**Background**

Our maintenance team looks after pumping stations along a pipeline with few good roads. Urgent spares now go by truck or hired helicopter. We want our own fleet of hydrogen-powered cargo drones that take off and land vertically and cruise on a wing. Our workshop will build 24 a year.

**Goals**

- Carry 23 kg of spare parts, in cases of up to 400 × 100 × 90 mm.
- With that cargo, fly 500 km on one filling, at 90 km/h or faster.
- Hover for 3 minutes in all per flight, for take-off and landing.
- Weigh 96 kg fuelled and without cargo.
- Come apart with hand tools into pieces no longer than 3.2 m, for our vans.
- Cost no more than EUR 90,000 each in parts and labour.

**Constraints**

- The shelters at the stations take a span of 8 m.
- Pads are rough gravel: everything but the landing gear stays 200 mm clear of the ground.
- The structure takes 3 g in gusts with full cargo.
- The aircraft works and stands outdoors in rain.
- The propulsion supply is 89 V nominal, which our chargers, test sets and training cover.
- Hydrogen comes from our 350 bar filling posts. Pressure vessels must come out whole for their periodic inspection, without cutting the airframe.
- One person, standing at least 1.5 m from any turning propeller, must be able to cut all drive power and shut off the hydrogen in one action.

**Design reasoning**

**What the cargo and the gusts ask for**

The cost aim pushes me towards cheap skins, and I estimate 110 kg without cargo. I therefore size everything for 110 + 23 = 133 kg, or 1305 N. Four lift propellers carry 326 N each on average. The 3 g gust makes 3.9 kN of lift.

The wing and its broad centre have about 4.2 m² of area. At 90 km/h the lift coefficient is 1305 / (383 Pa × 4.2 m²) = 0.81, which a plain symmetric section can give.

**Separate propellers for hover and cruise**

Tilting the lift propellers would save a cruise drive, but needs tilt bearings and actuators that must never jam. I use four fixed lift rotors and one pusher. The price is about 12 kg of lift drives that idle in cruise: four times a 2.2 kg motor, a 0.3 kg propeller and a 0.4 kg controller.

All five propellers measure 1100 mm. At 344 N, a heavily loaded rotor moves air at 12.2 m/s. That is 4.2 kW ideal, or 6.2 kW at 68 % efficiency, so 18 N m at 3300 rpm. The motor is rated for 21 N m and peaks at 29.

**Two hulls, each with its own power**

Side by side, two 40-litre cylinders, 308 mm across, would make a single fuselage at least 616 mm wide, and the rotors would still need booms. Two nacelles of about 410 mm do both jobs. Each holds a cylinder, a 2.7 kW fuel cell, two batteries and a rotor at either end.

Two 12-cell packs in series give 24 × 3.7 = 89 V. Hover draws about 150 A per nacelle, and that current never leaves it. Only a cross-feed with a 60 A fuse and a signal loom rise through each nacelle's pylon. The packs hold 11 Ah, so they last 11 / 150 h = 4.4 minutes.

**A lift motor wider than its fairing**

The fairings narrow to about 70 mm at the top, and the motor is 148 mm across. It stands in the hull on a 9 mm plywood deck, and a tubular hub carries the propeller up through the fairing. The hub is turned from 7075, 46 mm outside and 41 mm inside. A tilting moment of 100 N m stresses it by 100,000 / 3525 mm³ = 28 MPa. The motor's own bearings take thrust and tilt, so there is no separate mast.

The boom has the opposite problem: it is only about 82 mm deep at the pusher. A 64 mm motor with a 4:1 gearbox fits there. It is rated for 18 N m, and cruise at 103 km/h takes an estimated 15.

**Seven metres of span, not eight**

The shelters allow 8 m. But the wing's spar starts 620 mm from the centreline, so an 8 m wing would leave a piece 3.4 m long, too long for the van. At 7 m the piece is 2.9 m.

An 84 mm carbon spar slides 329 mm into the 87 mm main tube. A rear pin takes the twist, and a ball lock pin through that pin holds the wing, so the main spar has no cross hole. Half the lift acts about 1.26 m out: 3 × 652 N × 1.26 m = 2.5 kN m. On the main tube's 7930 mm³ that is 311 MPa, with no relief counted from the nacelles' weight.

The wing droops by 1° but its spars run level. The tapered outer spar is therefore bonded into the inner one 13 mm low, which keeps it inside the thin tip.

**Skins at 24 aircraft a year**

Carbon sandwich skins would be lighter, but need hand lay-up for every panel. I choose vacuum-formed ABS, 1.0 to 1.9 mm thick, thicker on the larger shells. Carbon tubes carry the main bending. Forming asks for open shells, so wing, tail and hulls split along their middle planes and sharp edges are rounded. The symmetric wing section lets one tool form the port lower and the starboard upper skin.

Ribs, frames and decks are laser-cut plywood with tabs and slots, which locate each other without large jigs. Plywood stringers keep the upper wing skins from buckling. Cowls, lower legs, winglets and nut blocks are laser-sintered nylon, which needs no tools. Highly loaded plates are laser-cut aluminium.

**Control surfaces with nothing outside**

Each aileron and elevator has a servo inside the wing or boom. It turns a 10 mm torque rod through a link and two 20 mm arms, 1:1. An aileron at full travel and 103 km/h needs about 500 Pa × 0.024 m² × 1.41 m × 0.2 = 3.4 N m. The servo is rated for 4 and peaks at 8. The elevators need far less, but use the same servo to keep one spare. The fin is fixed.

**Gas, leads, rain and the stop**

A frame with a fire-resistant coating parts each cylinder from the batteries; its cable holes must be sealed. Thermal reliefs at both ends of the cylinder blow overboard, and each nacelle has a hydrogen detector. A shroud keeps the fuel cell's fans from drawing their own exhaust. Doors and the centre hatch lap on ledges, and the hulls have drains.

Leads cross every field joint through blind-mate plugs. Both battery contactors and both gas valves hang on one safety plug near the starboard wing tip. Pulling it releases them all.

**Building it, and getting a cylinder out**

Lift drives, decks and avionics are built aside. Frames go onto their tubes, equipment follows, and the skins close the structure. Lift motors and controllers stay reachable from above, under screwed cowls. Propellers go on last.

Four M8 bolts hold each nacelle to the wing. For inspection the nacelle comes off, eight M5 bolts are undone, and its front slides off the cylinder. The cargo pod hangs on two ball lock pins, and its tub opens with quarter-turn studs.

**Check against the brief**

- Payload of 23 kg: the drives are sized for it; to be tested in flight.
- Cases: met for one of the largest at a time. The floor is 540 mm long. A 400 mm case centred on it has its lower corners 79 mm from the pod's axis, where the pod's radius is about 90 mm at the tightest end. A second one of that size doesn't fit, and 23 kg in 3.6 litres is 6.4 kg per litre, not far from solid steel. Does the buyer need several large cases per flight? That would take a bigger pod.
- Range and speed: to be tested. About 1.9 kg of hydrogen gives 1.9 × 33.3 × 0.5 = 32 kWh. At an estimated 4.0 kW that is 8 hours, or 720 km at 90 km/h. The cells give 5.4 kW.
- Hover: to be tested; 4.4 minutes by battery capacity.
- Mass of 96 kg: missed, at an estimated 110 kg. ABS and plywood are the cause, chosen for the cost. Carbon sandwich skins must replace the ABS before release, except around the aerials and the radar in the centre wing, which carbon would screen; will the buyer allow what then remains over 96 kg? The model still has the ABS skins.
- Pieces for the van: met; the longest is 2.9 m.
- Cost: not costed. Formed skins, shared tools and laser-cut plywood serve it; the sandwich skins add hand work and must be costed first.
- Span: met, 7.0 m.
- Ground clearance: met, about 245 mm under the pusher's tip and the nacelles.
- 3 g: to be tested, above all the thin main tube and its bonded neighbours.
- Rain: to be tested.
- Supply of 89 V: met.
- Hydrogen at 350 bar, vessels removable whole: met, though a nacelle must come off first. Each filling also needs a duct hood off, since the filling port lies inside.
- Stop: met; the plug is 2.0 m from the nearest rotor's sweep, or 1.7 m measured straight sideways.

Two more weak spots remain. I estimate the balance point 65 mm behind the middle of the rotors, where I wanted 50 at most, so the rear pair carries 53 % of the weight. Stability on the wing must be tested with that balance. The neutral point must be worked out first, and the pod or the batteries moved forward if it lies too close behind. And with four lift rotors, losing one in hover loses the aircraft. It could fall on someone, so before release the operating rules must keep everyone well clear of the pad during take-off and landing.

design.py (build123d, millimetres) builds the pieces and their assembly, and ends with product, the parts list, where each made piece names the folder of its shop programs. Its other words: bodies: what moves as one, the first standing still; joins: how the copies of a body hold; joints: a tree, each at 0 in the pose drawn; loops: pins that close a linkage; cables: drawn only; order: each copy with the way it comes from, and how far; show: about six seconds of the product at work; carries: the load of its use; yearly: how many are made in a year; spec: the ratings, loads, sizes and flows of such a product; drives: what moves each axis; tools: tool points with their payload; balances: it walks, flies, swims or balances. Part 1 of 5:

FILE: design.py
import math
from bisect import bisect
from functools import cache

from build123d import *


# x to starboard, y forward, z up. Nacelle pieces are drawn about the nacelle's axis, wing and tail pieces about the chord plane.
SPAN = 7000
NACELLE_X, NACELLE_Z, CHORD_Z = 817, 452, 795
ROTOR_Y, ROTOR_Z, PUSHER_Y = 1171, 706, -2465
TAIL_SKIN, UNDERSIDE, SKIN, HULL, CENTRE_SKIN, BELLY = 1.0, 1.1, 1.2, 1.35, 1.9, 1.8
SEAM, BOND, GAP = 0.08, 0.15, 1.0  # half a bonded seam, a bond line, the gap round a door
LAND = 0.3  # half the inside depth of a trailing edge
BLEND = 20  # where legs, fairings and pylons meet a hull or the wing
TAIL_ROUND, PYLON_ROUND = 5, 7  # the tail faces' and the pylons' edges are rounded for the hot sheet

# Nacelle and pod: y, radius
NACELLE = [(-1330, 54), (-1257, 80), (-1136, 114), (-954, 149), (-779, 171), (-476, 194), (-100, 204), (281, 201), (584, 187), (887, 159), (1100, 126), (1200, 101), (1263, 80), (1312, 58), (1345, 39), (1364, 21), (1371, 0)]
TAIL_CUT_Y, TAIL_CUT_ANGLE, DRAFT = -1255, 32, 1.5
POD_Z = 485
POD = [(-759, 0), (-752, 15), (-725, 31), (-650, 58), (-490, 93), (-270, 114), (-50, 111), (130, 92), (260, 64), (312, 35), (327, 0)]
# Legs, motor fairings and pylons: height, rear, front, half width
FOOT, KNEE_Z, KNEE_LAP = 6, -235, 20  # the lower legs part from the hull at the knee
FRONT_LEG = [(-460, 946, 1058, 14), (-363, 966, 1089, 17), (-278, 978, 1126, 21), (-205, 979, 1162, 28), (-147, 970, 1204, 39), (-81, 945, 1260, 52), (-40, 940, 1280, 54)]
REAR_LEG = [(-460, -1166, -1047, 14), (-380, -1144, -1020, 17), (-314, -1130, -989, 21), (-258, -1122, -953, 26), (-215, -1118, -906, 32), (-163, -1121, -836, 43), (-120, -1136, -790, 54), (-70, -1150, -780, 58)]
FAIRING = [(30, 925, 1272, 84), (83, 932, 1262, 80), (150, 966, 1237, 62), (190, 998, 1221, 49), (245, 1031, 1199, 31)]
FAIRING_EGG = 0.2  # fuller at the rotor's end
NECK_Z, POD_NECK_Z = 688, 655  # where the pylons part
PYLON_Y, POD_PYLON_Y, PYLON_CHORD, PYLON_HALF = -129, -217, 428, 42
LOWER_FLARE = [(-6, 0), (9, 0), (21, 4), (33, 12), (48, 25), (70, 32), (100, 34)]  # distance from the neck, growth all round
UPPER_FLARE = [(0, 0), (18, 3), (36, 11), (55, 17), (80, 20), (100, 21)]
POD_FLARE = [(-8, -0.4), (9, 0.2), (27, 4), (50, 13), (75, 27), (100, 36), (130, 38)]

# Centre wing: x, leading edge, trailing edge, crest, height above, depth below, fullness aft
WING_JOINT_X, TAIL_JOINT_Y = 950, -1000
CENTRE = [(0, 181, -1500, -90, 96, 75, 4.4), (100, 181, -1440, -90, 95, 75, 4.1), (200, 180, -1260, -90, 91, 74, 3.3), (300, 180, -1000, -88, 86, 73, 2.7), (430, 179, -750, -85, 80, 72, 2.2),
          (565, 178, -584, -81, 75, 71, 1.9), (685, 177, -512, -78, 72, 70, 1.75), (850, 176, -465, -76, 69, 69, 1.7), (950, 175, -452, -75, 68, 68, 1.7), (1000, 174, -447, -74, 67, 67, 1.7)]
# Boom: y, half width, height above, depth below, fullness
BOOM_END_Y = -2444
BOOM = [(-2470, 95, 41, 38, 4), (-2372, 108, 44, 41, 4), (-2200, 135, 56, 50, 4), (-2008, 158, 69, 60, 3.8), (-1790, 170, 80, 66, 3.5), (-1600, 167, 82, 67, 3.2),
        (-1440, 175, 82, 67, 3), (-1220, 215, 82, 66, 2.6), (-1100, 257, 82, 65, 2.4), (-1000, 300, 82, 64, 2.3), (-980, 309, 82, 64, 2.3)]
# Tailplane: x, leading edge, half thickness
TAILPLANE_TE = -2351
TAILPLANE = [(70, -1742, 33), (125, -1754, 33), (185, -1812, 31), (247, -1886, 29), (318, -1948, 27), (404, -1988, 25), (600, -2040, 21), (755, -2081, 18), (838, -2126, 15), (880, -2196, 10), (904, -2275, 4)]
# Fin: height, leading edge, half thickness
FIN_TE = -2372
FIN = [(25, -1660, 31), (65, -1668, 31), (87, -1724, 30), (109, -1788, 29), (140, -1853, 28), (186, -1913, 26), (247, -1964, 24), (339, -2022, 21), (431, -2070, 18), (523, -2116, 15), (600, -2166, 12), (646, -2213, 9), (672, -2252, 6), (688, -2292, 3)]
# Outer wing, about its own root: distance out, leading edge, trailing edge, crest, half thickness
DROOP, WING_LENGTH = 1, 2320
WING = [(0, 175, -452, -75, 68), (WING_LENGTH, 152, -203, 10, 23)]
FULLNESS = 1.7
# Winglet, about the wing's tip: out, up, cant, leading edge, trailing edge, half thickness
WINGLET = [(0, 0, 0, 152, -203, 23), (60, 2, 6, 151, -198, 21), (118, 14, 20, 128, -197, 17), (168, 42, 40, 66, -205, 13), (202, 84, 60, -20, -225, 9), (221, 128, 73, -100, -250, 6), (228, 158, 79, -185, -269, 4), (230, 171, 80, -255, -279, 2)]
# Propeller blade: radius, chord, thickness
PROP_D, LIFT_PITCH, PUSHER_PITCH, PROP_BOSS_D, PROP_BOSS = 1100, 356, 711, 48, 14
BLADE = [(12, 36, 11), (45, 66, 11), (90, 116, 11), (160, 153, 11), (250, 166, 10), (340, 155, 8), (430, 126, 6), (500, 91, 4.5), (PROP_D / 2, 62, 3)]
BLADE_DEPTHS = {LIFT_PITCH: [(0, 0), (125, 15), (250, 30), (PROP_D / 2, 30)], PUSHER_PITCH: [(0, 0), (90, 20), (160, 52), (250, 60), (PROP_D / 2, 60)]}  # radius, greatest depth along the axis
ROTOR_ANGLE = 45


def curve(rows, at):
    """The row at that station, on smooth curves through the given rows that never overshoot them."""
    k = min(max(bisect([r[0] for r in rows], at) - 1, 0), len(rows) - 2)
    rate = lambda j, i: (rows[j + 1][i] - rows[j][i]) / (rows[j + 1][0] - rows[j][0])

    def slope(j, i):
        p, q = rate(max(j - 1, 0), i), rate(min(j, len(rows) - 2), i)
        return 2 * p * q / (p + q) if p * q > 0 else 0

    h = rows[k + 1][0] - rows[k][0]
    t = (at - rows[k][0]) / h
    return [(1 + 2 * t) * (1 - t) ** 2 * rows[k][i] + t * (1 - t) ** 2 * h * slope(k, i) + t * t * (3 - 2 * t) * rows[k + 1][i] + t * t * (t - 1) * h * slope(k + 1, i) for i in range(1, len(rows[0]))]


def steps(first, last, count):
    return [first + (last - first) * k / count for k in range(count + 1)]


def foil_height(y, front, back, crest, high, full=FULLNESS):
    """Height of an aerofoil over its chord: an elliptic nose, then a convex run to the trailing edge."""
    if y >= crest:
        return high * math.sqrt(max(1 - ((y - crest) / (front - crest)) ** 2, 0))
    return LAND + (high - LAND) * (1 - ((crest - y) / (crest - back)) ** full)


def foil(front, back, crest, above, below, full=FULLNESS, count=10):
    """An aerofoil as one run of points, from the trailing edge under the chord, round the nose and back."""
    ys = [front - (front - back) * (1 - math.cos(0.6 * math.pi * t)) / (1 - math.cos(0.6 * math.pi)) for t in steps(0, 1, count)]
    return [[(y, -foil_height(y, front, back, crest, below, full)) for y in ys[:0:-1]] + [(y, foil_height(y, front, back, crest, above, full)) for y in ys]]


def oval(back, front, half, egg=0.0):
    """A closed streamlined outline, x across and y along; egg fills its front."""
    turns = steps(math.pi, 3 * math.pi, 16)
    return [[(half * math.cos(t) * (1 + egg * math.sin(t)), (back + front) / 2 + (front - back) / 2 * math.sin(t)) for t in turns]]


def is_closed(run):
    return math.dist(run[0], run[-1]) < 1e-6


def grown(outline, at, grow):
    """The outline at a station, moved out by a wall measured square to the surface."""
    runs = []
    for run, before, after in zip(outline(at), outline(at - 0.5), outline(at + 0.5)):
        ring = [run[-2], *run, run[1]] if is_closed(run) else [run[0], *run, run[-1]]
        points = []
        for k, (u, v) in enumerate(run):
            du, dv = ring[k + 2][0] - ring[k][0], ring[k + 2][1] - ring[k][1]
            nu, nv = dv / math.hypot(du, dv), -du / math.hypot(du, dv)
            su, sv = after[k][0] - before[k][0], after[k][1] - before[k][1]
            out = grow * math.hypot(1, su * nu + sv * nv)
            if k in (0, len(run) - 1) and not is_closed(run):  # mitred with the blunt edge
                aside = 0.7 * grow * math.copysign(math.hypot(1, su), nu)
                points.append((u + aside, v + (out - aside * nu) / nv))
            else:
                points.append((u + out * nu, v + out * nv))
        runs.append(points)
    return runs


def wire(runs, plane=Plane.XY):
    """Splines through the runs, joined by straight edges."""
    runs = [[plane.from_local_coords(p) for p in run] for run in runs]
    if (runs[0][0] - runs[0][-1]).length < 1e-6:
        return Wire([Edge.make_spline(runs[0][:-1], periodic=True, parameters=list(range(len(runs[0]))))])
    return Wire([edge for run, following in zip(runs, runs[1:] + runs[:1]) for edge in (Edge.make_spline(run, parameters=list(range(len(run)))), Edge.make_line(run[-1], following[0]))])


def body(outline, stations, plane, grow, caps=(0, 0)):
    """A loft of the outline along the plane's normal. It is the forming tool's surface at grow 0; a capped end moves out with the wall."""
    shifts = [-grow * caps[0], *[0] * (len(stations) - 2), grow * caps[1]]
    return Solid.make_loft([wire(grown(outline, at + shift, grow), plane.offset(at + shift)) for at, shift in zip(stations, shifts)])


def blended(solid, limbs, grow):
    """The solid with limbs grown from it, each blended in all round."""
    whole = solid.fuse(*limbs)
    creases = [edge for edge in whole.edges() if any(limb.is_inside(edge @ 0.5, 0.01) for limb in limbs) and solid.is_inside(edge @ 0.5, 0.01)]
    return whole.fillet(BLEND - grow, creases)


def stations_of(rows):
    """The rows' stations and two between each two."""
    return [at for a, b in zip(rows, rows[1:]) for at in steps(a[0], b[0], 3)[:-1]] + [rows[-1][0]]


def block(x0, x1, y0, y1, z0, z1):
    return Solid.make_box(x1 - x0, y1 - y0, z1 - z0, Plane((x0, y0, z0)))


ALONG_Y = Plane((0, 0, 0), x_dir=(-1, 0, 0), z_dir=(0, 1, 0))  # sketches in (-x, z)
FAR = 3000


@cache
def profile(name):
    """The line that is revolved for the nacelle or the pod: radius along -x, nose along +y."""
    rows = {"nacelle": NACELLE, "pod": POD}[name]
    start = Vector(-1, 0) if rows[0][1] == 0 else Vector(rows[0][1] - rows[1][1], rows[1][0] - rows[0][0]).normalized()
    return Edge.make_spline([(-r, y, 0) for y, r in rows], tangents=[start, (1, 0, 0)], scale=False)


@cache
def meridian(name, grow=0.0, count=400):
    line = profile(name)
    places = [(line.position_at(t, PositionMode.PARAMETER), line.tangent_at(t, PositionMode.PARAMETER)) for t in steps(0, 1, count)]
    return [(p.Y + grow * d.X, -p.X + grow * d.Y) for p, d in places]


def radius(y, grow=0.0, name="nacelle"):
    return curve(meridian(name, grow), y)[0]


def spindle(name, grow, bands):
    """The meridian revolved about y, in smooth bands between these of its points."""
    rows, line = meridian(name, grow), profile(name)
    edges = [Edge.make_spline([(-rows[round(k)][1], rows[round(k)][0]) for k in steps(a, b, 4)], tangents=[line.tangent_at(k / 400, PositionMode.PARAMETER) for k in (a, b)], scale=False) for a, b in zip(bands, bands[1:])]
    first, last = edges[0] @ 0, edges[-1] @ 1
    corners = [last, *([Vector(0, first.Y)] if first.X < -1 else []), first]
    return Solid.revolve(Face(Wire([*edges, *(Edge.make_line(a, b) for a, b in zip(corners, corners[1:]))])), 360, Axis.Y)


def fairing_outline(end):
    def outline(z):
        back, front, half = curve(FAIRING, z)
        return oval(back, front, half, FAIRING_EGG) if end > 0 else oval(-front, -back, half, -FAIRING_EGG)
    return outline


def leg_outline(rows):
    return lambda z: oval(*curve(rows, z))


def pylon_outline(flare, y, neck, way):
    def outline(z):
        more = curve(flare, way * (z - neck))[0]
        return oval(y - PYLON_CHORD / 2 - more, y + PYLON_CHORD / 2 + more, PYLON_HALF + more)
    return outline


def pylon(flare, y, neck, grow):
    """The part under the neck, on a nacelle or the pod."""
    return body(pylon_outline(flare, y, neck, -1), [neck - at for at in stations_of(flare)[::-1]], Plane.XY, grow)


def stub(y, floor, grow):
    """The part of a pylon that hangs from the wing; its edge rounds into a flat floor."""
    outline, r, z = pylon_outline(UPPER_FLARE, y, floor, 1), PYLON_ROUND + grow, floor + PYLON_ROUND
    heel = [wire(grown(lambda _: outline(z), 0, r * math.sin(t) - PYLON_ROUND), Plane.XY.offset(z - r * math.cos(t))) for t in steps(0, math.pi / 2, 4)]
    return Solid.make_loft(heel + [wire(grown(outline, floor + at, grow), Plane.XY.offset(floor + at)) for at in stations_of(UPPER_FLARE) if at > PYLON_ROUND + 2])


NECK = NECK_Z - NACELLE_Z
TAIL_FACE = Plane((0, TAIL_CUT_Y, 0), x_dir=(1, 0, 0), z_dir=(0, -math.cos(math.radians(TAIL_CUT_ANGLE)), -math.sin(math.radians(TAIL_CUT_ANGLE)))).rotated((0, 0, DRAFT))


@cache
def nacelle_hull(grow):
    hull = spindle("nacelle", grow, (0, 68, 200, 322, 360, 388, 400)).split(TAIL_FACE.offset(grow), Keep.BOTTOM)
    return hull.fillet(TAIL_ROUND + grow, hull.faces().filter_by(GeomType.PLANE).edges())


@cache
def leg_body(end, grow):
    rows = FRONT_LEG if end > 0 else REAR_LEG
    return body(leg_outline(rows), [r[0] for r in rows], Plane.XY, grow)


@cache
def nacelle_body(grow):
    return blended(nacelle_hull(grow), [leg_body(1, grow), leg_body(-1, grow), pylon(LOWER_FLARE, PYLON_Y, NECK, grow)], grow)


@cache
def cowl_body(end, grow):
    return blended(nacelle_hull(grow), [body(fairing_outline(end), stations_of(FAIRING), Plane.XY, grow)], grow)


def pod_spindle(grow):
    return spindle("pod", grow, (0, 4, 12, *range(24, 392, 16), 396, 400)).rotate(Axis.Y, 90)


@cache
def pod_body(grow):
    return spindle("pod", grow, (0, 12, 48, 200, 336, 376, 400)).rotate(Axis.Y, -90).fuse(pylon(POD_FLARE, POD_PYLON_Y, POD_NECK_Z - POD_Z, grow))


def centre_row(x):
    return curve([(-r[0], *r[1:]) for r in CENTRE[:0:-1]] + CENTRE, x)


def centre_outline(x):
    return foil(*centre_row(x), count=12)


def centre_height(x, y, side):
    front, back, crest, above, below, full = centre_row(x)
    return side * foil_height(max(y, back), front, back, crest, above if side > 0 else below, full)


@cache
def centre_body(grow):
    xs = [r[0] for r in CENTRE if r[0] != WING_JOINT_X]
    return body(centre_outline, [-x for x in xs[:0:-1]] + xs, Plane.YZ, grow)


def boom_height(x, y, side):
    """A lens, which fades into the centre wing's section at the tail joint."""
    half, above, below, full = curve(BOOM, y)
    high = above if side > 0 else below
    lens = side * (LAND + (high - LAND) * (1 - min(abs(x) / half, 1) ** (full * above / high)))
    fade = max(0, 1 + min(y - TAIL_JOINT_Y, 0) / 400) ** 2
    return lens * (1 - fade) + fade * centre_height(x / half * curve(BOOM, TAIL_JOINT_Y)[0], TAIL_JOINT_Y, side)


def boom_outline(y):
    across = [curve(BOOM, y)[0] * math.sin(1.2 * t) / math.sin(1.2) for t in steps(1, -1, 12)]
    return [[(side * x, boom_height(x, y, side)) for x in across] for side in (1, -1)]


def tailplane_outline(x):
    front, half = curve(TAILPLANE, x)
    return foil(front, TAILPLANE_TE, front + 0.45 * (TAILPLANE_TE - front), half, half)


@cache
def boom_body(grow):
    return body(boom_outline, [r[0] for r in BOOM if r[0] != TAIL_JOINT_Y], ALONG_Y, grow)


@cache
def tailplane_body(grow):
    return body(tailplane_outline, stations_of(TAILPLANE), Plane.YZ, grow, (0, 0.6))


def fin_outline(z):
    front, half = curve(FIN, z)
    return foil(front, FIN_TE, front + 0.5 * (FIN_TE - front), half, half, 2.2)


FIN_PLANE = Plane((0, 0, 0), x_dir=(0, 1, 0), z_dir=(0, 0, 1))  # sketches in (y, -x)


@cache
def fin_body(grow):
    return body(fin_outline, stations_of(FIN), FIN_PLANE, grow, (0, 0.6))


def wing_outline(s):
    front, back, crest, half = curve(WING, s)
    return foil(front, back, crest, half, half)


@cache
def wing_body(grow):
    return body(wing_outline, [-10, WING_LENGTH + 10], Plane.YZ, grow)


def winglet_body(grow, inset=0):
    wires = []
    for out, up, cant, front, back, half in WINGLET:
        plane = Plane((out, 0, up), x_dir=(0, 1, 0), z_dir=(math.cos(math.radians(cant)), 0, math.sin(math.radians(cant))))
        wires.append(wire(grown(lambda _: foil(front - 2 * inset, back + 8 * inset, front + 0.4 * (back - front), half - inset, half - inset), 0, grow), plane))
    return Solid.make_loft(wires)


def blade(pitch, hand):
    """One blade along +x, which thrusts toward +z when it turns right-handed (hand 1) or left-handed (-1)."""
    wires = []
    for r, chord, thick in BLADE:
        twist = min(math.atan(pitch / (2 * math.pi * r)), math.asin(min(curve(BLADE_DEPTHS[pitch], r)[0] / chord, 1)))
        plane = Plane((r, 0, 0), x_dir=(0, hand * math.cos(twist), math.sin(twist)), z_dir=(hand, 0, 0))
        wires.append(wire(foil(chord / 2, -chord / 2, chord / 6, 0.65 * thick, 0.35 * thick, count=6), plane))
    return Solid.make_loft(wires)


def wing_place(side):
    return Pos(side * WING_JOINT_X, 0, CHORD_Z) * Rot(0, side * DROOP, 0)


# Doors and ducts of a nacelle, in (y, z)
DOOR_Y, DOOR_LENGTH, DOOR_HEIGHT, DOOR_SEAM_Y = 446, 860, 336, 535
DUCT = [(-953, 0), (-940, 42), (-899, 78), (-778, 120), (-600, 148), (-416, 162), (-295, 141), (-229, 83), (-199, 0)]
LIP_Y, LIP_BOW = -600, 18
RAMP = [(-975, 149), (-953, 148.5), (-899, 143), (-778, 123), (-600, 92), (-540, 84)]  # y, how far out the duct's floor lies
RAMP_END_Y, RAMP_BOND = -585, 0.21
GRIP = (92, 14)  # the finger recess across the seam of the doors
LEDGE_WALL, DOOR_LAPS, HATCH_LAPS = 1.0, ((-17, -11), (15, 14)), (-15, 13)  # how far a ledge reaches under its panel and under the skin
LEDGE_FOOT_X = 78  # the doors' ledge stands on two straight edges while it is trimmed
HATCH, TAPE = 1.4, 0.9  # the centre hatch's wall, and the foam tape that it squeezes by a good quarter
STUB_Z = -88  # the pylons' stubs are formed apart, so that the belly can be drawn thinner
COWL_SEAM = [(935, 175), (943, 140), (975, 110), (1050, 76), (1130, 52), (1200, 42), (1250, 46), (1276, 59), (1288, 90)]  # the fairings lift off their motors along it
COWL_SCREWS = {"Cowl": (1050, 86), "Cowl end": (1245, 54)}  # by their nut blocks
DRAIN_X, DRAIN_D, DRAINS_Y = 14, 8, {1: 663, -1: -136}  # one in each shell; those to starboard take the relief tubes
# Hatches, all on the upper side: x, y, length, width, corner radius, distance of the screws from the ends
CENTRE_HATCH, PYLON_HATCH, SPAR_HATCH = (0, -575, 540, 290, 50, 60), (NACELLE_X, -140, 340, 96, 44, 66), (0, 14, 160, 780, 76, 7)
WINDOW_X, WINDOW = 530, (96, 80)  # the aerials' windows in the leading edge
WING_HATCH, BOOM_HATCH = (822, 58, 104, 86, 12, 9), (84, -2056, 110, 54, 12, 9)  # over the servos
SCOOP_WIDTH, SCOOP_LENGTH, SCOOP_DEPTH = 32, 62, 17  # sunk in each boom hatch, for the pusher motor's air
# Control surfaces
AILERON_FROM, AILERON_TO, AILERON_HINGE = 890, 2307, (-157, -97)  # along the wing; y of the hinge at each end
ELEVATOR_FROM, ELEVATOR_TO, ELEVATOR_HINGE_Y, ELEVATOR_NOSE = 363, 823, -2262, 12.5
LIP_SHARE = 0.42  # the fixed skin ends this share of the nose radius ahead of the hinge
END_GAP, HINGE_SLOT, ROUTER_R = 2, 10, 5
PYLON_BOLT, PYLON_BOLT_Y, PYLON_WAY, SHIM = 8, 64, 24, (40, 156, 3)
PYLON_BOLTS = [(x, y) for x in (-11, 11) for y in (-PYLON_BOLT_Y, PYLON_BOLT_Y)]
POD_PIN, POD_PIN_Z, POD_PIN_X = 8, POD_NECK_Z - CHORD_Z + 17, 50  # two lock pins through the centre pylon carry the pod; x of their shoulders
INLET_D, INLETS_Z = 14, (-123, -103)  # in the nose of the centre pylon, for the bay's air
SPLICE_Y = -90  # the front of a nacelle unbolts here and slides off the cylinder
SAFETY_AT, SAFETY_D = (2150, 70), 28  # on the starboard wing, 1.7 m outside the rotors' sweep
PANEL_UNITS = {"Master switch": (0, -930), "Ground socket": (0, -884)}
PITOT_Z, PITOT_D, PITOT_LENGTH, STATIC_PORTS = -9, 6, 50, [(-120, -880), (120, -880)]
ROD_D, TAIL_SPARS_Y, TAIL_SPAR_D = 10, (-2172, -1993), 16
COAT = 0.12  # filler and paint under the head of a panel's screw
PANEL_SCREW, CLEAR = 3, {3: 3.4, 4: 4.5, 5: 5.5, 6: 6.6, 8: 9}
PYLONS = [(-NACELLE_X, PYLON_Y, NECK_Z - CHORD_Z), (NACELLE_X, PYLON_Y, NECK_Z - CHORD_Z), (0, POD_PYLON_Y, POD_NECK_Z - CHORD_Z)]
FIN_SPAR_Y, FIN_SPAR_D = -2140, 20


def shell(shape, wall):
    return shape(wall).cut(shape(0))


def rounded(face, corners=None):
    """The outline with the round corners that the router leaves."""
    return face.fillet_2d(ROUTER_R + 1, corners or face.vertices())


def door_outline(grow=0.0):
    with BuildSketch() as door:
        with Locations((DOOR_Y, 0)):
            Ellipse(DOOR_LENGTH / 2 + grow, DOOR_HEIGHT / 2 + grow)
    return door.face()


def duct_outline(grow=0.0):
    loop = [(y, -z) for y, z in DUCT] + DUCT[-2:0:-1]
    line = Edge.make_spline(loop, periodic=True)
    points = [line.position_at(t) + line.tangent_at(t).cross(Vector(0, 0, 1)) * grow for t in steps(0, 1, 64)[:-1]]
    return Face(Wire([Edge.make_spline(points, periodic=True)]))


def leaf_outline(which):
    """The front or the rear door."""
    with BuildSketch() as leaf:
        add(door_outline())
        with Locations((DOOR_SEAM_Y + which * GAP / 2, 0)):
            Rectangle(FAR, FAR, align=(Align.MIN if which > 0 else Align.MAX, Align.CENTER), mode=Mode.INTERSECT)
        with Locations((DOOR_SEAM_Y, 0)):
            SlotOverall(*GRIP, mode=Mode.SUBTRACT)
    return leaf.face()


def cowl_outline(end, grow=0.0):
    seam = Edge.make_spline(COWL_SEAM)
    points = [seam.position_at(t) + seam.tangent_at(t).cross(Vector(0, 0, 1)) * grow for t in steps(0, 1, 24)]
    return Face(wire([[(end * p.X, p.Y) for p in points], [(end * p.X, 300) for p in (points[-1], points[0])]]))


def hood_outline():
    with BuildSketch() as hood:
        with BuildLine():
            lip = ThreePointArc((LIP_Y, -150), (LIP_Y - LIP_BOW, 0), (LIP_Y, 150))
            Polyline(lip @ 1, (LIP_Y, 200), (0, 200), (0, -200), (LIP_Y, -200), lip @ 0)
        make_face()
        add(duct_outline(), mode=Mode.INTERSECT)
    return hood.face()


def ramp_outline():
    """Behind the lip it fills the window; its tongue reaches in under the hood."""
    with BuildSketch() as ramp:
        Polygon((-FAR, -200), (LIP_Y - 80, -200), (RAMP_END_Y, -100), (RAMP_END_Y, 100), (LIP_Y - 80, 200), (-FAR, 200), align=None)
        add(duct_outline(GAP - RAMP_BOND), mode=Mode.INTERSECT)
    return ramp.face()


def prism(outline, plane, length=FAR):
    return Solid.extrude(plane * outline, plane.z_dir * length)


def ramp_section(y):
    floor, rim = curve(RAMP, y)[0], curve(DUCT, min(max(y, DUCT[1][0]), LIP_Y))[0]
    bow = (math.sqrt(radius(y) ** 2 - rim ** 2) - floor) / rim ** 2
    return [[(-floor - bow * z * z, z) for z in steps(165, -165, 6)], [(0, -165), (0, 0), (0, 165)]]


@cache
def ramp_body(grow):
    rows = [(at, grown(lambda y: ramp_section(y)[:1], at, 0)[0]) for at in steps(RAMP[0][0], RAMP[-1][0], 6)]
    return Solid.make_loft([wire([[(u - grow, v) for u, v in run], [(0, -165), (0, 165)]], ALONG_Y.offset(at)) for at, run in rows])


def hit(shape, start, way):
    """Where a ray first meets the shape, and the surface's normal there."""
    point, normal = min(shape.find_intersection_points(Axis(start, way)), key=lambda found: (found[0] - Vector(start)).length)
    return point, normal if normal.dot(Vector(way)) < 0 else -normal


def hull_seat(y, z):
    """On the inside of a nacelle's skin, z pointing out and x along the nacelle."""
    r, slope = radius(y), (radius(y + 1) - radius(y - 1)) / 2
    out = Vector(math.sqrt(r * r - z * z), 0, z) / r
    return Plane(out * r + Vector(0, y, 0), x_dir=out * slope + Vector(0, 1, 0), z_dir=out - Vector(0, slope, 0))


PANEL_SCREWS = {"front door": [(866, 0), (560, 156), (560, -156)], "rear door": [(26, 0), (250, 143), (250, -143), (510, 161), (510, -161)], "hood": [(-209, 0), (-570, 143), (-570, -143)]}


DRILL_TURN = (0, 0, 300)


def drill(seats, d):
    for seat in seats:
        with Locations(seat):
            Cylinder(d / 2, 6, rotation=DRILL_TURN, mode=Mode.SUBTRACT)


@cache
def nacelle_shell():
    return shell(nacelle_body, HULL) & block(SEAM, 300, -FAR, FAR, KNEE_Z + SEAM, NECK - SEAM)


@cache
def cowl_seats(end, up=1):
    above = [hull_seat(end * y, z).offset(5) for y, z in COWL_SCREWS.values()]
    drops = [(hit(nacelle_hull(0), seat.origin, -seat.z_dir)[0] - seat.origin).length for seat in above]
    return [hull_seat(end * y, up * z).offset(5 - drop) for (y, z), drop in zip(COWL_SCREWS.values(), drops)]


@cache
def nacelle_half(end, window=None):
    """The half toward +x, ahead of the splice (1) or behind it (-1)."""
    with BuildPart() as half:
        add(nacelle_shell() & block(-10, 400, *sorted((SPLICE_Y + end * SEAM, end * 2 * FAR)), -FAR, FAR))
        add(prism(cowl_outline(end, GAP / 2), Plane.YZ), mode=Mode.SUBTRACT)
        with Locations((DRAIN_X, DRAINS_Y[end], 0)):
            Cylinder(DRAIN_D / 2, 300, align=(Align.CENTER, Align.CENTER, Align.MAX), mode=Mode.SUBTRACT)
        if window:
            add(prism(window(GAP), Plane.YZ), mode=Mode.SUBTRACT)
    return half.part


def lower_leg(end):
    """Its spigot is bonded into the hull's stump, and the keel runs down inside it."""
    leg, slab = lambda grow: leg_body(end, grow), lambda low, high: block(-100, 100, -FAR, FAR, low, high)
    with BuildPart() as shin:
        add(leg(HULL) & slab(FOOT - NACELLE_Z, KNEE_Z - SEAM))
        add(leg(0) & slab(-FAR, KNEE_Z - 4), mode=Mode.SUBTRACT)
        add(leg(-BOND) & slab(KNEE_Z - 2, KNEE_Z + KNEE_LAP))
        add(leg(-BOND - HULL), mode=Mode.SUBTRACT)
        add(leg(-BOND / 2) & block(-2, 2, -FAR, FAR, KNEE_Z - 5, 0), mode=Mode.SUBTRACT)
    return shin.part


def make_front_leg():
    return lower_leg(1)


def make_rear_leg():
    return lower_leg(-1)


def flipped(piece, plane):
    with BuildPart() as other:
        add(mirror(piece, plane, mode=Mode.PRIVATE))
    return other.part


def make_right_door_shell():
    return nacelle_half(1, door_outline)


def make_left_door_shell():
    return flipped(make_right_door_shell(), Plane.YZ)


def make_right_front_shell():
    return nacelle_half(1)


def make_left_front_shell():
    return flipped(make_right_front_shell(), Plane.YZ)


def make_right_rear_shell():
    return nacelle_half(-1, duct_outline)


def make_left_rear_shell():
    return flipped(make_right_rear_shell(), Plane.YZ)


@cache
def hull_body(grow):
    """The side of the hull in which the doors and the hood lie."""
    arc = lambda y: [(radius(y, grow) * math.cos(t), radius(y, grow) * math.sin(t)) for t in steps(math.pi - 1.5, math.pi + 1.5, 20)]
    return Solid.make_loft([wire([arc(y)], ALONG_Y.offset(y)) for y in steps(-700, 980, 21)])


def panel(shape, wall, outline, plane, seats=()):
    with BuildPart() as cover:
        add(prism(outline, plane).cut(shape(0)) & shape(wall))
        drill(seats, CLEAR[PANEL_SCREW])
    return cover.part


def panel_seats(name):
    return [hull_seat(y, z) for y, z in PANEL_SCREWS[name]]


def make_front_door():
    return panel(hull_body, HULL, leaf_outline(1), Plane.YZ, panel_seats("front door"))


def make_rear_door():
    return panel(hull_body, HULL, leaf_outline(-1), Plane.YZ, panel_seats("rear door"))


def ledge_body(grow):
    return hull_body(grow - LEDGE_WALL - BOND)


def door_ledge_outline(laps):
    with BuildSketch() as rim:
        with Locations((DOOR_Y, 0)):
            Ellipse(DOOR_LENGTH / 2 + laps[0], DOOR_HEIGHT / 2 + laps[1])
    return rim.face()


def door_ledge_windows():
    with BuildSketch() as windows:
        add(door_ledge_outline(DOOR_LAPS[0]))
        with Locations((DOOR_SEAM_Y, 0)):
            Rectangle(20, FAR, mode=Mode.SUBTRACT)
            SlotOverall(GRIP[0] + 14, GRIP[1] + 14, mode=Mode.SUBTRACT)
    return [rounded(face, [v for v in face.vertices() if abs(v.X - DOOR_SEAM_Y) < 11]) for face in windows.faces()]


def door_seats(grow=0.0):
    return [seat.offset(grow) for door in ("front door", "rear door") for seat in panel_seats(door)]


def make_door_ledge():
    """Bonded inside the opening: both doors lap on it all round, so that rain runs off."""
    with BuildPart() as frame:
        add(panel(ledge_body, LEDGE_WALL, door_ledge_outline(DOOR_LAPS[1]), Plane.YZ.offset(LEDGE_FOOT_X), door_seats()))
        for window in door_ledge_windows():
            add(prism(window, Plane.YZ), mode=Mode.SUBTRACT)
    return frame.part


def make_duct_hood():
    return panel(hull_body, HULL, hood_outline(), Plane.YZ, panel_seats("hood"))


def make_duct_ramp():
    return panel(ramp_body, TAIL_SKIN, ramp_outline(), Plane.YZ)


def hatch_outline(hatch, grow=0.0):
    x, y, length, width, corner, _ = hatch
    with BuildSketch() as lid:
        with Locations((x, y)):
            RectangleRounded(width + 2 * grow, length + 2 * grow, corner + grow)
    return lid.face()


def hatch_spots(hatch):
    """Each screw, and the way from it to the nearest edge."""
    x, y, length, width, _, inset = hatch
    if hatch == SPAR_HATCH:
        return [((x + u, y + way * (length / 2 - inset)), (0, way)) for u in (-290, 0, 290) for way in (1, -1)]
    along = steps(inset - length / 2, length / 2 - inset, 3 if hatch == CENTRE_HATCH else 1)
    ends = [((x, y + way * (length / 2 - 7)), (0, way)) for way in (1, -1) if hatch == CENTRE_HATCH]
    return [((x + side * (width / 2 - 7), y + v), (side, 0)) for side in (1, -1) for v in along] + ends


def seat_on(shape, spot, side=1):
    """On the inside of an upper or a lower skin, z pointing out."""
    point, normal = hit(shape(0), (*spot, side * 200), (0, 0, -side))
    return Plane(point, x_dir=normal.cross(Vector(1, 0, 0)), z_dir=normal)


@cache
def hatch_seats(hatch, shape=centre_body):
    return [seat_on(shape, spot) for spot, _ in hatch_spots(hatch)]


def port(hatch):
    return (-hatch[0], *hatch[1:])


HATCHES = {"Centre hatch": CENTRE_HATCH, "Starboard hatch": PYLON_HATCH, "Port hatch": port(PYLON_HATCH), "Spar hatch": SPAR_HATCH}


def hatch_body(grow):
    return centre_body(grow + CENTRE_SKIN - HATCH)


LEDGE_LAY = Pos(0, 0, 80) * Rot(-8, 0, 0) * Pos(0, -CENTRE_HATCH[1], -CENTRE[0][4])  # how the centre hatch's ledge lies on its tool


def hatch_ledge_body(grow):
    return centre_body(0).moved(Pos(0, 0, grow - LEDGE_WALL - BOND))


def make_centre_hatch():
    return panel(hatch_body, HATCH, hatch_outline(CENTRE_HATCH), Plane.XY, hatch_seats(CENTRE_HATCH))


def make_hatch_ledge():
    """Bonded under the rim of the opening: the hatch lies on its seal."""
    with BuildPart() as frame:
        add(panel(slanted_ledge_body, LEDGE_WALL, hatch_ledge_outline(HATCH_LAPS[1]), Plane.XY, slanted_ledge_seats()))
        add(prism(hatch_ledge_outline(HATCH_LAPS[0]), Plane.XY), mode=Mode.SUBTRACT)
    return frame.part


def slanted_ledge_body(grow):
    return hatch_ledge_body(grow).moved(LEDGE_LAY)


def slanted_ledge_seats():
    return [Plane(LEDGE_LAY * Location(seat)) for seat in hatch_seats(CENTRE_HATCH)]


def hatch_ledge_outline(lap):
    x, y, length, width, corner, inset = CENTRE_HATCH
    back, front = ((LEDGE_LAY * Pos(x, y + v, centre_height(x, y + v, 1))).position.Y for v in (-length / 2, length / 2))
    return hatch_outline((x, (back + front) / 2, front - back, width, corner, inset), lap)


def make_hatch_seal():
    with BuildPart() as seal:
        add(prism(hatch_outline(CENTRE_HATCH, -0.5) - hatch_outline(CENTRE_HATCH, HATCH_LAPS[0]), Plane.XY).cut(hatch_ledge_body(LEDGE_WALL)) & hatch_ledge_body(LEDGE_WALL + TAPE))
        drill(hatch_seats(CENTRE_HATCH), CLEAR[PANEL_SCREW])
    return seal.part


def make_spar_hatch():
    return panel(centre_body, CENTRE_SKIN, hatch_outline(SPAR_HATCH), Plane.XY, hatch_seats(SPAR_HATCH))


def make_starboard_hatch():
    return panel(centre_body, CENTRE_SKIN, hatch_outline(PYLON_HATCH), Plane.XY, hatch_seats(PYLON_HATCH))


def make_port_hatch():
    return panel(centre_body, CENTRE_SKIN, hatch_outline(port(PYLON_HATCH)), Plane.XY, hatch_seats(port(PYLON_HATCH)))


def centre_box(side):
    """The boom parts from the wing where the router's table ends"""
    return block(SEAM - WING_JOINT_X, WING_JOINT_X - SEAM, TAIL_JOINT_Y + SEAM, 300, *sorted((side * SEAM, side * 300)))


def unit_hole(spot):
    return Face(Wire.make_circle(SAFETY_D / 2 + 0.3, Plane((*spot, 0))))


def window_outline(side, grow=0.0):
    with BuildSketch() as window:
        with Locations((side * WINDOW_X, centre_row(WINDOW_X)[0])):
            Ellipse(WINDOW[0] / 2 + grow, WINDOW[1] / 2 + grow)
    return window.face()


@cache
def make_starboard_window():
    """Flush in the leading edge, and bonded by its flange inside both skins."""
    through = lambda grow: prism(window_outline(1, grow), Plane.XY.offset(-100))
    with BuildPart() as window:
        add(centre_body(BELLY) & through(-2 * BOND))
        add(centre_body(-BOND) & through(8))
        add(centre_body(-BOND).moved(Pos(0, -4, 0)), mode=Mode.SUBTRACT)
    return window.part


def make_port_window():
    return flipped(make_starboard_window(), Plane.YZ)


def upper_openings():
    return [*(hatch_outline(hatch, GAP) for hatch in HATCHES.values()), *map(unit_hole, PANEL_UNITS.values()), window_outline(1), window_outline(-1)]


def make_centre_upper_skin():
    with BuildPart() as skin:
        add(centre_body(CENTRE_SKIN) & centre_box(1))
        add(centre_body(0), mode=Mode.SUBTRACT)
        for opening in upper_openings():
            add(prism(opening, Plane.XY.offset(-1)), mode=Mode.SUBTRACT)
    return skin.part


@cache
def centre_belly(grow):
    return blended(centre_body(grow), [stub(y, z + BELLY, grow).moved(Pos(x, 0, 0)) for x, y, z in PYLONS], grow)


def static_seats():
    return [seat_on(centre_body, spot, -1) for spot in STATIC_PORTS]


def make_centre_lower_skin():
    with BuildPart() as skin:
        add(centre_belly(BELLY) & centre_box(-1) & block(-FAR, FAR, -FAR, FAR, STUB_Z + SEAM, 10))
        add(centre_belly(0), mode=Mode.SUBTRACT)
        for side in (1, -1):
            add(prism(window_outline(side), Plane.XY.offset(-100)), mode=Mode.SUBTRACT)
        drill(static_seats(), PITOT_D + 0.1)
        with Locations(ALONG_Y.offset(CENTRE[0][1]) * Pos(0, PITOT_Z)):
            Cylinder(PITOT_D / 2 + 0.05, 12, mode=Mode.SUBTRACT)
    return skin.part


def shim_outline(grow=0.0):
    with BuildSketch() as shim:
        RectangleRounded(SHIM[0] + 2 * grow, SHIM[1] + 2 * grow, 6 + grow)
    return shim.face()


def stub_body(pylon_at):
    return lambda grow: stub(0, pylon_at[2] + BELLY, grow)


def stub_cup(pylon_at):
    """The shim reaches through its floor, so that no plastic is clamped."""
    with BuildPart() as cup:
        add(shell(stub_body(pylon_at), BELLY) & block(-FAR, FAR, -FAR, FAR, -FAR, STUB_Z - SEAM))
        add(prism(shim_outline(0.5), Plane.XY.offset(-200)), mode=Mode.SUBTRACT)
    return cup.part


def make_nacelle_stub():
    return stub_cup(PYLONS[0])


def make_pod_stub():
    with BuildPart() as cup:
        add(stub_cup(PYLONS[2]))
        with Locations(*(Plane.YZ.offset(POD_PIN_X) * Pos(y, POD_PIN_Z) for y in (-PYLON_BOLT_Y, PYLON_BOLT_Y))):
            Cylinder(POD_PIN / 2 + 1.5, 30, mode=Mode.SUBTRACT)
        with Locations(*(ALONG_Y.offset(PYLON_CHORD / 2) * Pos(0, z) for z in INLETS_Z)):
            Cylinder(INLET_D / 2, 50, mode=Mode.SUBTRACT)
    return cup.part


def notch(x0, x1, y0, y1):
    """The cut-out for a control surface, open to the rear."""
    face = Face(Wire.make_polygon([(x0, y0 - 300), (x1, y0 - 300), (x1, y1), (x0, y0)]))
    return rounded(face, face.vertices().sort_by(Axis.Y)[2:])


BOOM_HOLES = [(ELEVATOR_HINGE_Y, ROD_D + 4), *((y, TAIL_SPAR_D + 1) for y in TAIL_SPARS_Y)]  # y, diameter


def boom_skin(side):
    with BuildPart() as skin:
        add(boom_body(TAIL_SKIN) & block(-FAR, FAR, BOOM_END_Y, TAIL_JOINT_Y - SEAM, *sorted((side * SEAM, side * 300))))
        add(boom_body(0), mode=Mode.SUBTRACT)
        for y, d in BOOM_HOLES:
            with Locations(Plane.YZ * Pos(y, 0)):
                Cylinder(d / 2, 400, rotation=(0, 0, -side * 90), mode=Mode.SUBTRACT)
        if side > 0:
            with Locations((0, FIN_SPAR_Y, 50)):
                Cylinder(FIN_SPAR_D / 2 + 0.5, 60, mode=Mode.SUBTRACT)
            for hatch in (BOOM_HATCH, port(BOOM_HATCH)):
                add(prism(hatch_outline(hatch, GAP), Plane.XY), mode=Mode.SUBTRACT)
    return skin.part


def make_boom_upper_skin():
    return boom_skin(1)


def make_boom_lower_skin():
    return boom_skin(-1)


@cache
def make_starboard_boom_hatch():
    x, y = BOOM_HATCH[:2]
    sides = [x - SCOOP_WIDTH / 2, x + SCOOP_WIDTH / 2]
    front, lip, (inner, outer) = y + SCOOP_LENGTH / 2, y - SCOOP_LENGTH / 2, [boom_height(u, y, 1) for u in sides]
    fall = (outer - inner) / SCOOP_WIDTH

    def trough(wall):
        z = inner + TAIL_SKIN + 2 - wall * (1 + fall)
        corners = [(front + 6, z), (lip, z - SCOOP_DEPTH - 2), (lip, z + 10), (front + 6, z + 10)]
        return Solid.extrude(Face(Wire.make_polygon([(sides[0] - wall, *corner) for corner in corners])), Vector(1, 0, fall) * (SCOOP_WIDTH + 2 * wall))

    with BuildPart() as hatch:
        add(panel(boom_body, TAIL_SKIN, hatch_outline(BOOM_HATCH), Plane.XY, hatch_seats(BOOM_HATCH, boom_body)))
        add(trough(1.5) & boom_body(TAIL_SKIN / 2))
        add(trough(0), mode=Mode.SUBTRACT)
    return hatch.part


def make_port_boom_hatch():
    return flipped(make_starboard_boom_hatch(), Plane.YZ)


def elevator_notch():
    lip = ELEVATOR_HINGE_Y + LIP_SHARE * ELEVATOR_NOSE + 4
    return notch(ELEVATOR_FROM, ELEVATOR_TO, lip, lip)


@cache
def tailplane_root():
    """All that lies inboard of where the tailplane meets the boom, seen from above."""
    boom = boom_body(TAIL_SKIN + BOND / 2)
    seam = max((edge for edge in tailplane_body(0).cut(boom).edges() if edge.bounding_box().max.X < 200), key=lambda edge: (edge @ 0.5).Z)
    along = sorted((seam @ t for t in steps(0, 1, 400)), key=lambda p: p.X)
    edge_x, last = lambda y: hit(boom, (400, y, 0), (-1, 0, 0))[0].X, along[-1].Y
    line = [*((edge_x(y) + BOND, y) for y in steps(TAILPLANE_TE - 20, TAILPLANE_TE + 4, 2)), *(tuple(along[k])[:2] for k in (10, 20, *range(40, 361, 32), 372, 380, 386, 390)), (edge_x(last) + 0.6, last - 2)]
    end = line[-1]
    corners = [end, (end[0] + 50, end[1] + 80), (0, end[1] + 80), (0, line[0][1]), line[0]]
    return Face(Wire([Edge.make_spline(line), *(Edge.make_line(a, b) for a, b in zip(corners, corners[1:]))]))


@cache
def make_tailplane_skin_a():
    """Starboard upper and port lower."""
    with BuildPart() as skin:
        add(tailplane_body(TAIL_SKIN) & block(TAILPLANE[0][0] + 20, FAR, -FAR, 0, SEAM, 100))
        add(tailplane_body(0), mode=Mode.SUBTRACT)
        for cut in (elevator_notch(), tailplane_root()):
            add(prism(cut, Plane.XY.offset(-1)), mode=Mode.SUBTRACT)
    return skin.part


def make_tailplane_skin_b():
    return flipped(make_tailplane_skin_a(), Plane.YZ)


@cache
def fin_root():
    """All that lies under the boom's ridge, in (y, z)."""
    ridge = [(y, hit(boom_body(TAIL_SKIN), (0, y, 200), (0, 0, -1))[0].Z + BOND) for y in steps(-2400, -1640, 12)]
    return Face(wire([ridge[::-1], [(ridge[0][0], -20), (ridge[-1][0], -20)]]))


@cache
def make_starboard_fin_skin():
    with BuildPart() as skin:
        add(fin_body(TAIL_SKIN) & block(SEAM, 100, -FAR, 0, FIN[0][0] + 5, FAR))
        add(fin_body(0), mode=Mode.SUBTRACT)
        add(prism(fin_root(), Plane.YZ.offset(-50)), mode=Mode.SUBTRACT)
    return skin.part


def make_port_fin_skin():
    return flipped(make_starboard_fin_skin(), Plane.YZ)


SWEEP = math.degrees(math.atan((AILERON_HINGE[1] - AILERON_HINGE[0]) / (AILERON_TO - AILERON_FROM)))
HINGE = Pos(AILERON_FROM, AILERON_HINGE[0], 0) * Rot(0, 0, SWEEP)  # x along the aileron's hinge, from its inner end
AILERON_LENGTH = 1412


def aileron_row(along):
    """Nose radius and chord behind the hinge, straight from end to end."""
    ends = []
    for s, y in zip((AILERON_FROM, AILERON_TO), AILERON_HINGE):
        front, back, crest, half = curve(WING, s)
        ends.append((foil_height(y, front, back, crest, half) - 0.5, y - back))
    return curve([(0, *ends[0]), (AILERON_LENGTH, *ends[1])], along)


def aileron_notch():
    return notch(0, AILERON_LENGTH, *(LIP_SHARE * aileron_row(along)[0] + 2 for along in (0, AILERON_LENGTH))).moved(HINGE)


def wing_skin(wall):
    with BuildPart() as skin:
        add(wing_body(wall) & block(1.4, WING_LENGTH - SEAM, -FAR, FAR, SEAM, 100))
        add(wing_body(0), mode=Mode.SUBTRACT)
        add(prism(aileron_notch(), Plane.XY.offset(-1)), mode=Mode.SUBTRACT)
    return skin.part


@cache
def make_port_lower_wing_skin():
    """Drawn upside down: the starboard upper skin comes off the same tool."""
    return wing_skin(UNDERSIDE)


def make_starboard_lower_wing_skin():
    return flipped(make_port_lower_wing_skin(), Plane.YZ)


@cache
def upper_wing_skin():
    with BuildPart() as skin:
        add(wing_skin(SKIN))
        add(prism(hatch_outline(WING_HATCH, GAP), Plane.XY), mode=Mode.SUBTRACT)
    return skin.part


def make_starboard_upper_wing_skin():
    with BuildPart() as skin:
        add(upper_wing_skin())
        add(prism(unit_hole(SAFETY_AT), Plane.XY), mode=Mode.SUBTRACT)
    return skin.part


def make_port_upper_wing_skin():
    return flipped(upper_wing_skin(), Plane.YZ)


def make_starboard_wing_hatch():
    return panel(wing_body, SKIN, hatch_outline(WING_HATCH), Plane.XY, hatch_seats(WING_HATCH, wing_body))


def make_port_wing_hatch():
    return flipped(make_starboard_wing_hatch(), Plane.YZ)


def flap(nose, chord):
    """A control surface's section: a round nose about the hinge and a slightly convex tail."""
    upper = [(nose * math.cos(t), nose * math.sin(t)) for t in steps(0, math.pi / 2, 4)]
    upper += [(-chord * t, LAND + (nose - LAND) * (1 - t ** 1.3)) for t in (0.35 * nose / chord, nose / chord, 0.42, 0.7, 1)]
    return [[(y, -z) for y, z in upper[:0:-1]] + upper]


def aileron_outline(along):
    return flap(*aileron_row(along))


def elevator_outline(along):
    return flap(ELEVATOR_NOSE, ELEVATOR_HINGE_Y - TAILPLANE_TE)


@cache
def aileron_body(grow):
    return body(aileron_outline, [-10, AILERON_LENGTH + 10], Plane.YZ, grow)


ELEVATOR_HALF = (ELEVATOR_TO - ELEVATOR_FROM) / 2 - END_GAP


@cache
def elevator_body(grow):
    return Solid.extrude(Face(wire(grown(elevator_outline, 0, grow), Plane.YZ.offset(-ELEVATOR_HALF - 10))), (2 * ELEVATOR_HALF + 20, 0, 0))


def hinge_slot():
    with BuildSketch() as slot:
        with Locations((AILERON_LENGTH / 2, 40)):
            SlotOverall(132, HINGE_SLOT, rotation=90)
    return slot.face()

@cache
def make_aileron_skin_a():
    with BuildPart() as skin:
        add(aileron_body(TAIL_SKIN) & block(END_GAP, AILERON_LENGTH - END_GAP, -FAR, FAR, SEAM, 100))
        add(aileron_body(0), mode=Mode.SUBTRACT)
        add(prism(hinge_slot(), Plane.XY.offset(-1)), mode=Mode.SUBTRACT)
    return skin.part


def make_aileron_skin_b():
    return flipped(make_aileron_skin_a(), Plane.XY)


def make_elevator_skin():
    with BuildPart() as skin:
        add(elevator_body(TAIL_SKIN) & block(-ELEVATOR_HALF, ELEVATOR_HALF, -FAR, FAR, SEAM, 100))
        add(elevator_body(0), mode=Mode.SUBTRACT)
    return skin.part


POD_SCREWS, POD_STUD = {-490: "end", -270: "waist", -160: "waist", 40: "flank", 130: "end"}, 5  # y: its nut block


def pod_seats():
    """Quarter-turn studs of the pod's tub, just under the seam"""
    seats = []
    for y in POD_SCREWS:
        r, slope = radius(y, 0, "pod"), (radius(y + 1, 0, "pod") - radius(y - 1, 0, "pod")) / 2
        for side in (1, -1):
            out = Vector(side * math.sqrt(r * r - 81), 0, -9) / r
            seats.append(Plane(out * r + Vector(0, y, 0), x_dir=out * slope + Vector(0, 1, 0), z_dir=out - Vector(0, slope, 0)))
    return seats


def make_pod_top():
    with BuildPart() as top:
        add(pod_body(SKIN) & block(-200, 200, -FAR, FAR, SEAM, POD_NECK_Z - POD_Z - SEAM))
        add(pod_body(0), mode=Mode.SUBTRACT)
    return top.part


def make_pod_tub():
    with BuildPart() as tub:
        add(shell(pod_spindle, SKIN) & block(-200, 200, -FAR, FAR, -200, -SEAM))
        drill(pod_seats(), CLEAR[POD_STUD])
    return tub.part


# The structure
THIN_PLY, PLY, THICK_PLY, PLAY = 1.5, 3, 6, 0.2
TAB, WEB = 24, 9  # width of a tab; what is left round a lightening hole

corners_of = lambda a, b: [(x, y) for x in (-a / 2, a / 2) for y in (-b / 2, b / 2)]
ends_of = lambda a: [(-a / 2, 0), (a / 2, 0)]

# Lift drive: z runs up from the motor's base. The motor's own bearings carry the rotor, on a tubular hub.
MOTOR_D, MOTOR_LENGTH, BASE_D, MOTOR_BASE, BELL_WALL, BELL_BOSS, AIR_GAP = 148, 70, 112, 20, 5, 12, 0.6
MOTOR_SCREW, MOTOR_THREAD, MOTOR_SHAFT_D, BASE_SCREWS, PLATE_SCREWS = 5, 12, 25, corners_of(78, 56), corners_of(136, 100)
MOTOR_Z, MOTOR_PLATE, MOTOR_DECK, DECK = -4, 6, 9, 3  # MOTOR_Z in the nacelle
FLANGE_D, FLANGE, HUB_PCD, SPIGOT_D, SPIGOT = 74, 6, 62, 42, 3
HUB_D, HUB_BORE, HUB_HEAD, HUB_FILLET, PILOT_D, PILOT_LENGTH = 46, 41, 14, 3, 10, 14
PROP_PCD, PROP_SCREW, CLAMP_D, DISC_D = 34, 5, 46, 62
CHAMFER, SLIP, TIGHT = 0.5, 0.03, 0.01
PROP_Z = ROTOR_Z - NACELLE_Z - MOTOR_Z
HUB_LENGTH = PROP_Z - PROP_BOSS / 2 - DECK - MOTOR_LENGTH
DECK_Z = MOTOR_Z - MOTOR_PLATE - MOTOR_DECK  # its underside
DECK_FROM_Y, DECK_TO_Y, SHELF_FROM_Y, KEEL_TABS_Y = 1085, 1238, -1012, (1091, 1050)
CONTROLLER_Y, CONVERTER_Y, BAFFLE = 1050, 966, [(1092, 85), (1046, 240)]
VENT, VENT_PITCH = (34, 7), 11  # slots in the cowls and the tail cap, too narrow for a finger

# Pusher drive: z runs aft from the bulkhead
PUSHER_FACE_Y, PUSHER_MOTOR_D, PUSHER_MOTOR_LENGTH, PUSHER_FLANGE = BOOM_END_Y + 20, 64, 150, (92, 60)
PUSHER_SCREWS, CAP_SCREWS, PUSHER_PROP_Z = corners_of(76, 44), ends_of(160), PUSHER_FACE_Y - PUSHER_Y
CLINCH = {4: (5.4, 7.9), 5: (6.4, 8.7)}  # thread: shank, body

# Nacelle: y of the middle of each frame
TAIL_FRAME_Y, PYLON_FRAME_Y, BOSS_FRAME_Y, NOSE_FRAME_Y = -642, -206, 652, 902
NECK_FRAME_Y, SPLICE_FRAME_Y = SPLICE_Y - THICK_PLY / 2, SPLICE_Y + THICK_PLY / 2
CYLINDER_D, CYLINDER_DOME, BOSS_D, BOSS_COLLAR, NECK_THREAD, PAD = 308, 112, 40, 70, 18, 4
CYLINDER_GROWTH, PAD_SQUEEZE = 5, 0.5  # filled, it grows longer, and its front boss slides in the frame
LONGERON_D, LONGERONS = 12, corners_of(114, 314)
WAY_D, WAY_R, WAY_ANGLES = 14, 169, (33, 45)
SPLICE_R, SPLICE_ANGLES, SPLICE_PLUG_D, SPLICE_PLUGS, WASHER = 178, (12.5, 27.5), 28, [(1, 1), (-1, 1), (1, -1)], 1.2  # a bolt on each side of each longeron
HARDPOINT, HARDPOINT_WINDOWS = 8, [(-183, 32, 20), (183, 32, 20), (-129, 60, 44), (129, 60, 44), (-36, 32, 62)]  # y, length, width; the frames meet it between them
RECESS = SHIM[2] - BELLY - SEAM  # of a hardpoint in its pylon
CELL, CELL_Y, BUFFER = (132, 360, 154), -406, 15  # 2.7 kW fuel cell
FAN, FANS_Y, SHROUD_X = (91, 91, 38), (-116, 0, 116), 77
CELL_FEET, CELL_INLET = corners_of(100, 300), (0, -62)
CELL_DECK_Z, BATTERY_DECK_Z, SWITCH_DECK_Z, DECK_WIDTH, TAB_X = -CELL[2] / 2 - BUFFER - PLY / 2, -48, 62, 150, 40
KEEL_TABS, KEEL_LEAD_IN, LEG_RAKE = (-120, -60), 30, 0.3  # the lower legs slide on along their rake
BATTERY, BATTERY_Y, TRAY_WALL, LATCH_PITCH = (190, 78, 88), 752, 2, 174
FOAM, FOAM_FITTED = 3, 2  # pads press the packs into a corner of the tray, and give when these swell
BAR, BAR_PITCH, BAR_X, BUS_BLOCK, BUS_Y = (16, 76, 3), 26, 22, (70, 84, 10), 852

# Bought units that are screwed to a plate from the front, into bonded nuts: length, width, height, and the holes in their lugs
UNIT_SCREW, UNIT_THREAD, LUG, NUT = 4, 8, 2.5, {3: 4, 4: 5, 5: 6}  # NUT: a bonded nut's height by its thread
UNITS = {"Motor controller": (150, 64, 34, ends_of(136)), "Cell converter": (160, 84, 46, ends_of(146)), "Contactor": (66, 46, 52, ends_of(54)), "Main fuse": (80, 32, 26, ends_of(64)),
         "Feed fuse": (54, 18, 16, ends_of(40)), "Hydrogen detector": (44, 30, 16, ends_of(30)), "Radio": (70, 44, 18, ends_of(54)), "Satellite receiver": (56, 56, 16, ends_of(36)), "Avionics converter": (96, 60, 26, ends_of(80)),
         "Backup battery": (110, 44, 32, ends_of(94)), "Height radar": (64, 56, 18, ends_of(50)), "Air data sensor": (44, 28, 16, ends_of(30))}
AUTOPILOT, AUTOPILOT_FEET, AUTOPILOT_Y = (96, 56, 16), corners_of(78, 38), -362
BOARD, BOARD_HOLES, BOARD_Y, BOARD_POST = (150, 100, 2), [*corners_of(140, 90), (0, -45), (0, 28)], -460, 16
BOARD_PLUGS = {"converter": (-14, -42), "charger": (-30, -42), "backup": (14, -42), "autopilot": (0, 41), "safety": (50, 41), "pod": (-50, 41), "starboard wing": (66, -8), "port wing": (-66, -8),
               "starboard nacelle": (66, 18), "port nacelle": (-66, 18), "starboard elevator": (52, -40), "port elevator": (-52, -40)}
PLUG_LENGTH, PLUG_NOSE = 20, 12

# Wing: y, z, outside and inside diameter of the cross tubes
MAIN_TUBE, REAR_TUBE, SLEEVE = (-14, -18, 87, 84.2), (-250, -10, 24, 20.2), (70, 29, 25.2)
INNER_SPAR_D, INNER_SPAR_FROM, INNER_SPAR_TO, SPAR_WALL = 84, 620, 1740, 1.5
SPAR_D, SPAR_TIP_D, SPAR_FROM, SPAR_TAPER_FROM, SPAR_TO, SPAR_Z = 50, 20, 1470, 1800, 3300, -31  # the outer spar is bonded into the inner one on two spacers
WING_PIN_D, WING_PIN_FROM, WING_PIN_TO, LOCK = 20, 760, 1560, 6
STRINGER, CENTRE_STRINGER, CENTRE_STRINGERS_Y, CENTRE_STRINGER_X = 14, 18, {"Front": -100, "Middle": -165, "Rear": -230}, 735  # depths; they hold the upper skins against buckling, and space the ribs
RIB_CAP, RIB_CAPS = (930, 12, 2), [(-993, 48, 1), (-993, -38, -1.5)]  # carbon strips on the bay ribs carry the tail: rear end and slope of each
BAY_RIB_X, CENTRE_RIBS_X, SLEEVE_FRAME_Y, TAIL_PIN_Y = 172, (400, 640, 947), -762, -812
FRAME_TABS = (-16, 24)
AVIONICS_FROM, AVIONICS_TO, AVIONICS_Z, AVIONICS_TABS = -750, -320, -42, (-700, -370)
LEAD_WAY, FEED_WAY = (120, 0, 14), (-129, -16, 46)  # y, z, diameter
BOOM_WAY, TAIL_PLUG = (0, 8, 70), (0, 10, 34)  # x, z, diameter
SADDLE_HALF, SADDLE, SADDLE_RIM, SADDLE_GAP, SADDLE_PLATE = 24, 2, 6, 0.5, (39, 154, 5)
WING_RIBS_S, COVE, LUG_R = (4, 300, 600), 48, 14
BOOM_FRAMES_Y, BOOM_TUBE_D, BOOM_TUBE_FROM, TAIL_RIB_X = (-1003, -1350, -1680, -1980), 25, -776, 48
FIN_PLATES_Z, FIN_RIBS_Z, FIN_SPAR_ENDS, TAIL_SPARS_HALF = (-26, 26), (100, 410), (-30, 430), (830, ELEVATOR_FROM)
TAILPLANE_RIBS_X = (230, ELEVATOR_FROM - PLY / 2, 590, ELEVATOR_TO + PLY / 2)
POD_ARCHES_Y, CARGO_Y, CARGO_LENGTH, CARGO_Z = (POD_PYLON_Y - 92, POD_PYLON_Y + 92), -60, 540, -62  # the cargo lies at the aircraft's centre of mass
EYE, EYE_LENGTH, RECEPTACLE_D = (18, 9), 30, 8

# Servo drive: z along the hinge from the face of the servo's rib, x forward, y up
SERVO, SERVO_BACK, SERVO_TOP, SERVO_EAR, SERVO_HOLES = (66, 30, 52), -15, 12, 2, (-20, 56)
LINK_LENGTH, LINK_WIDTH, LINK, ARM_R, ARM_FROM, ARM, LEVER_D, LEVER_PIN = 195, 10, 5, 20, 16, 8, 20, 3
SHOULDER_D, SHOULDER, LINK_SCREW, LINK_EYE, ROD_BORE = 5, 6, 4, 5.05, 7
ROD_HUB_D, ROD_HUB_LENGTH, ROD_HUB_FLANGE_D, ROD_HUB_ARM, ROD_HUB_PINS = 20, 30, 22, 38, (11, 23)
BUSH_D, BUSH_LENGTH, BUSH_FLANGE_D, BUSH_FLANGE = 12, 7, 18, 1
END_PLAY, AILERON_GROWTH = 0.5, 1  # at each end of a control surface; in the sun an aileron outgrows the carbon spar
THRUST_GAP, BUSH_SEAT = BUSH_FLANGE + END_PLAY, BUSH_D + 0.1
NUT_BLOCK, NUT_BLOCK_REACH, NUT_BOND, NUT_BLOCK_BOWS = (37, 24, 6), 30, 0.1, {"flat": 6000, "crown": 700, "nose": 300, "hull": 187, "hull end": 160, "cowl": 130, "cowl end": 84, "pod end": 92, "pod flank": 103, "pod waist": 114}
LEDGE, LEDGE_IN, LEDGE_OUT = 4, 5, 7  # the frame under a servo's hatch
INSERTS = {3: 4, 4: 6}  # thread: length; the hole is 1 wider than the thread
LAMP, LAMP_AT, WINGLET_ROOT = (56, 18, 12), (44, 145, 1), 5
WINGLET_LAY = Rot(-30, 0, 10)  # it lies aslant in the printer
UP, DOWN = (Align.CENTER, Align.CENTER, Align.MIN), (Align.CENTER, Align.CENTER, Align.MAX)


def across_y(y):
    """Sketches in (x, z)."""
    return Plane((0, y, 0), x_dir=(1, 0, 0), z_dir=(0, -1, 0))


def across_x(x):
    """Sketches in (y, z)."""
    return Plane.YZ.offset(x)


def cut_through(shape, plane):
    return plane.to_local_coords((shape & Face.make_rect(2 * FAR, 2 * FAR, plane)).faces().sort_by(SortBy.AREA)[-1])


def within(u0, u1, v0=-FAR, v1=FAR, mode=Mode.INTERSECT):
    with Locations(((u0 + u1) / 2, (v0 + v1) / 2)):
        Rectangle(abs(u1 - u0), abs(v1 - v0), mode=mode)


def holes(*rows):
    for u, v, d in rows:
        with Locations((u, v)):
            Circle(d / 2, mode=Mode.SUBTRACT)


def slots(places, width, height):
    with Locations(*places):
        Rectangle(width + PLAY, height + PLAY, mode=Mode.SUBTRACT)


def tabs(places, width, height):
    with Locations(*places):
        Rectangle(width, height)
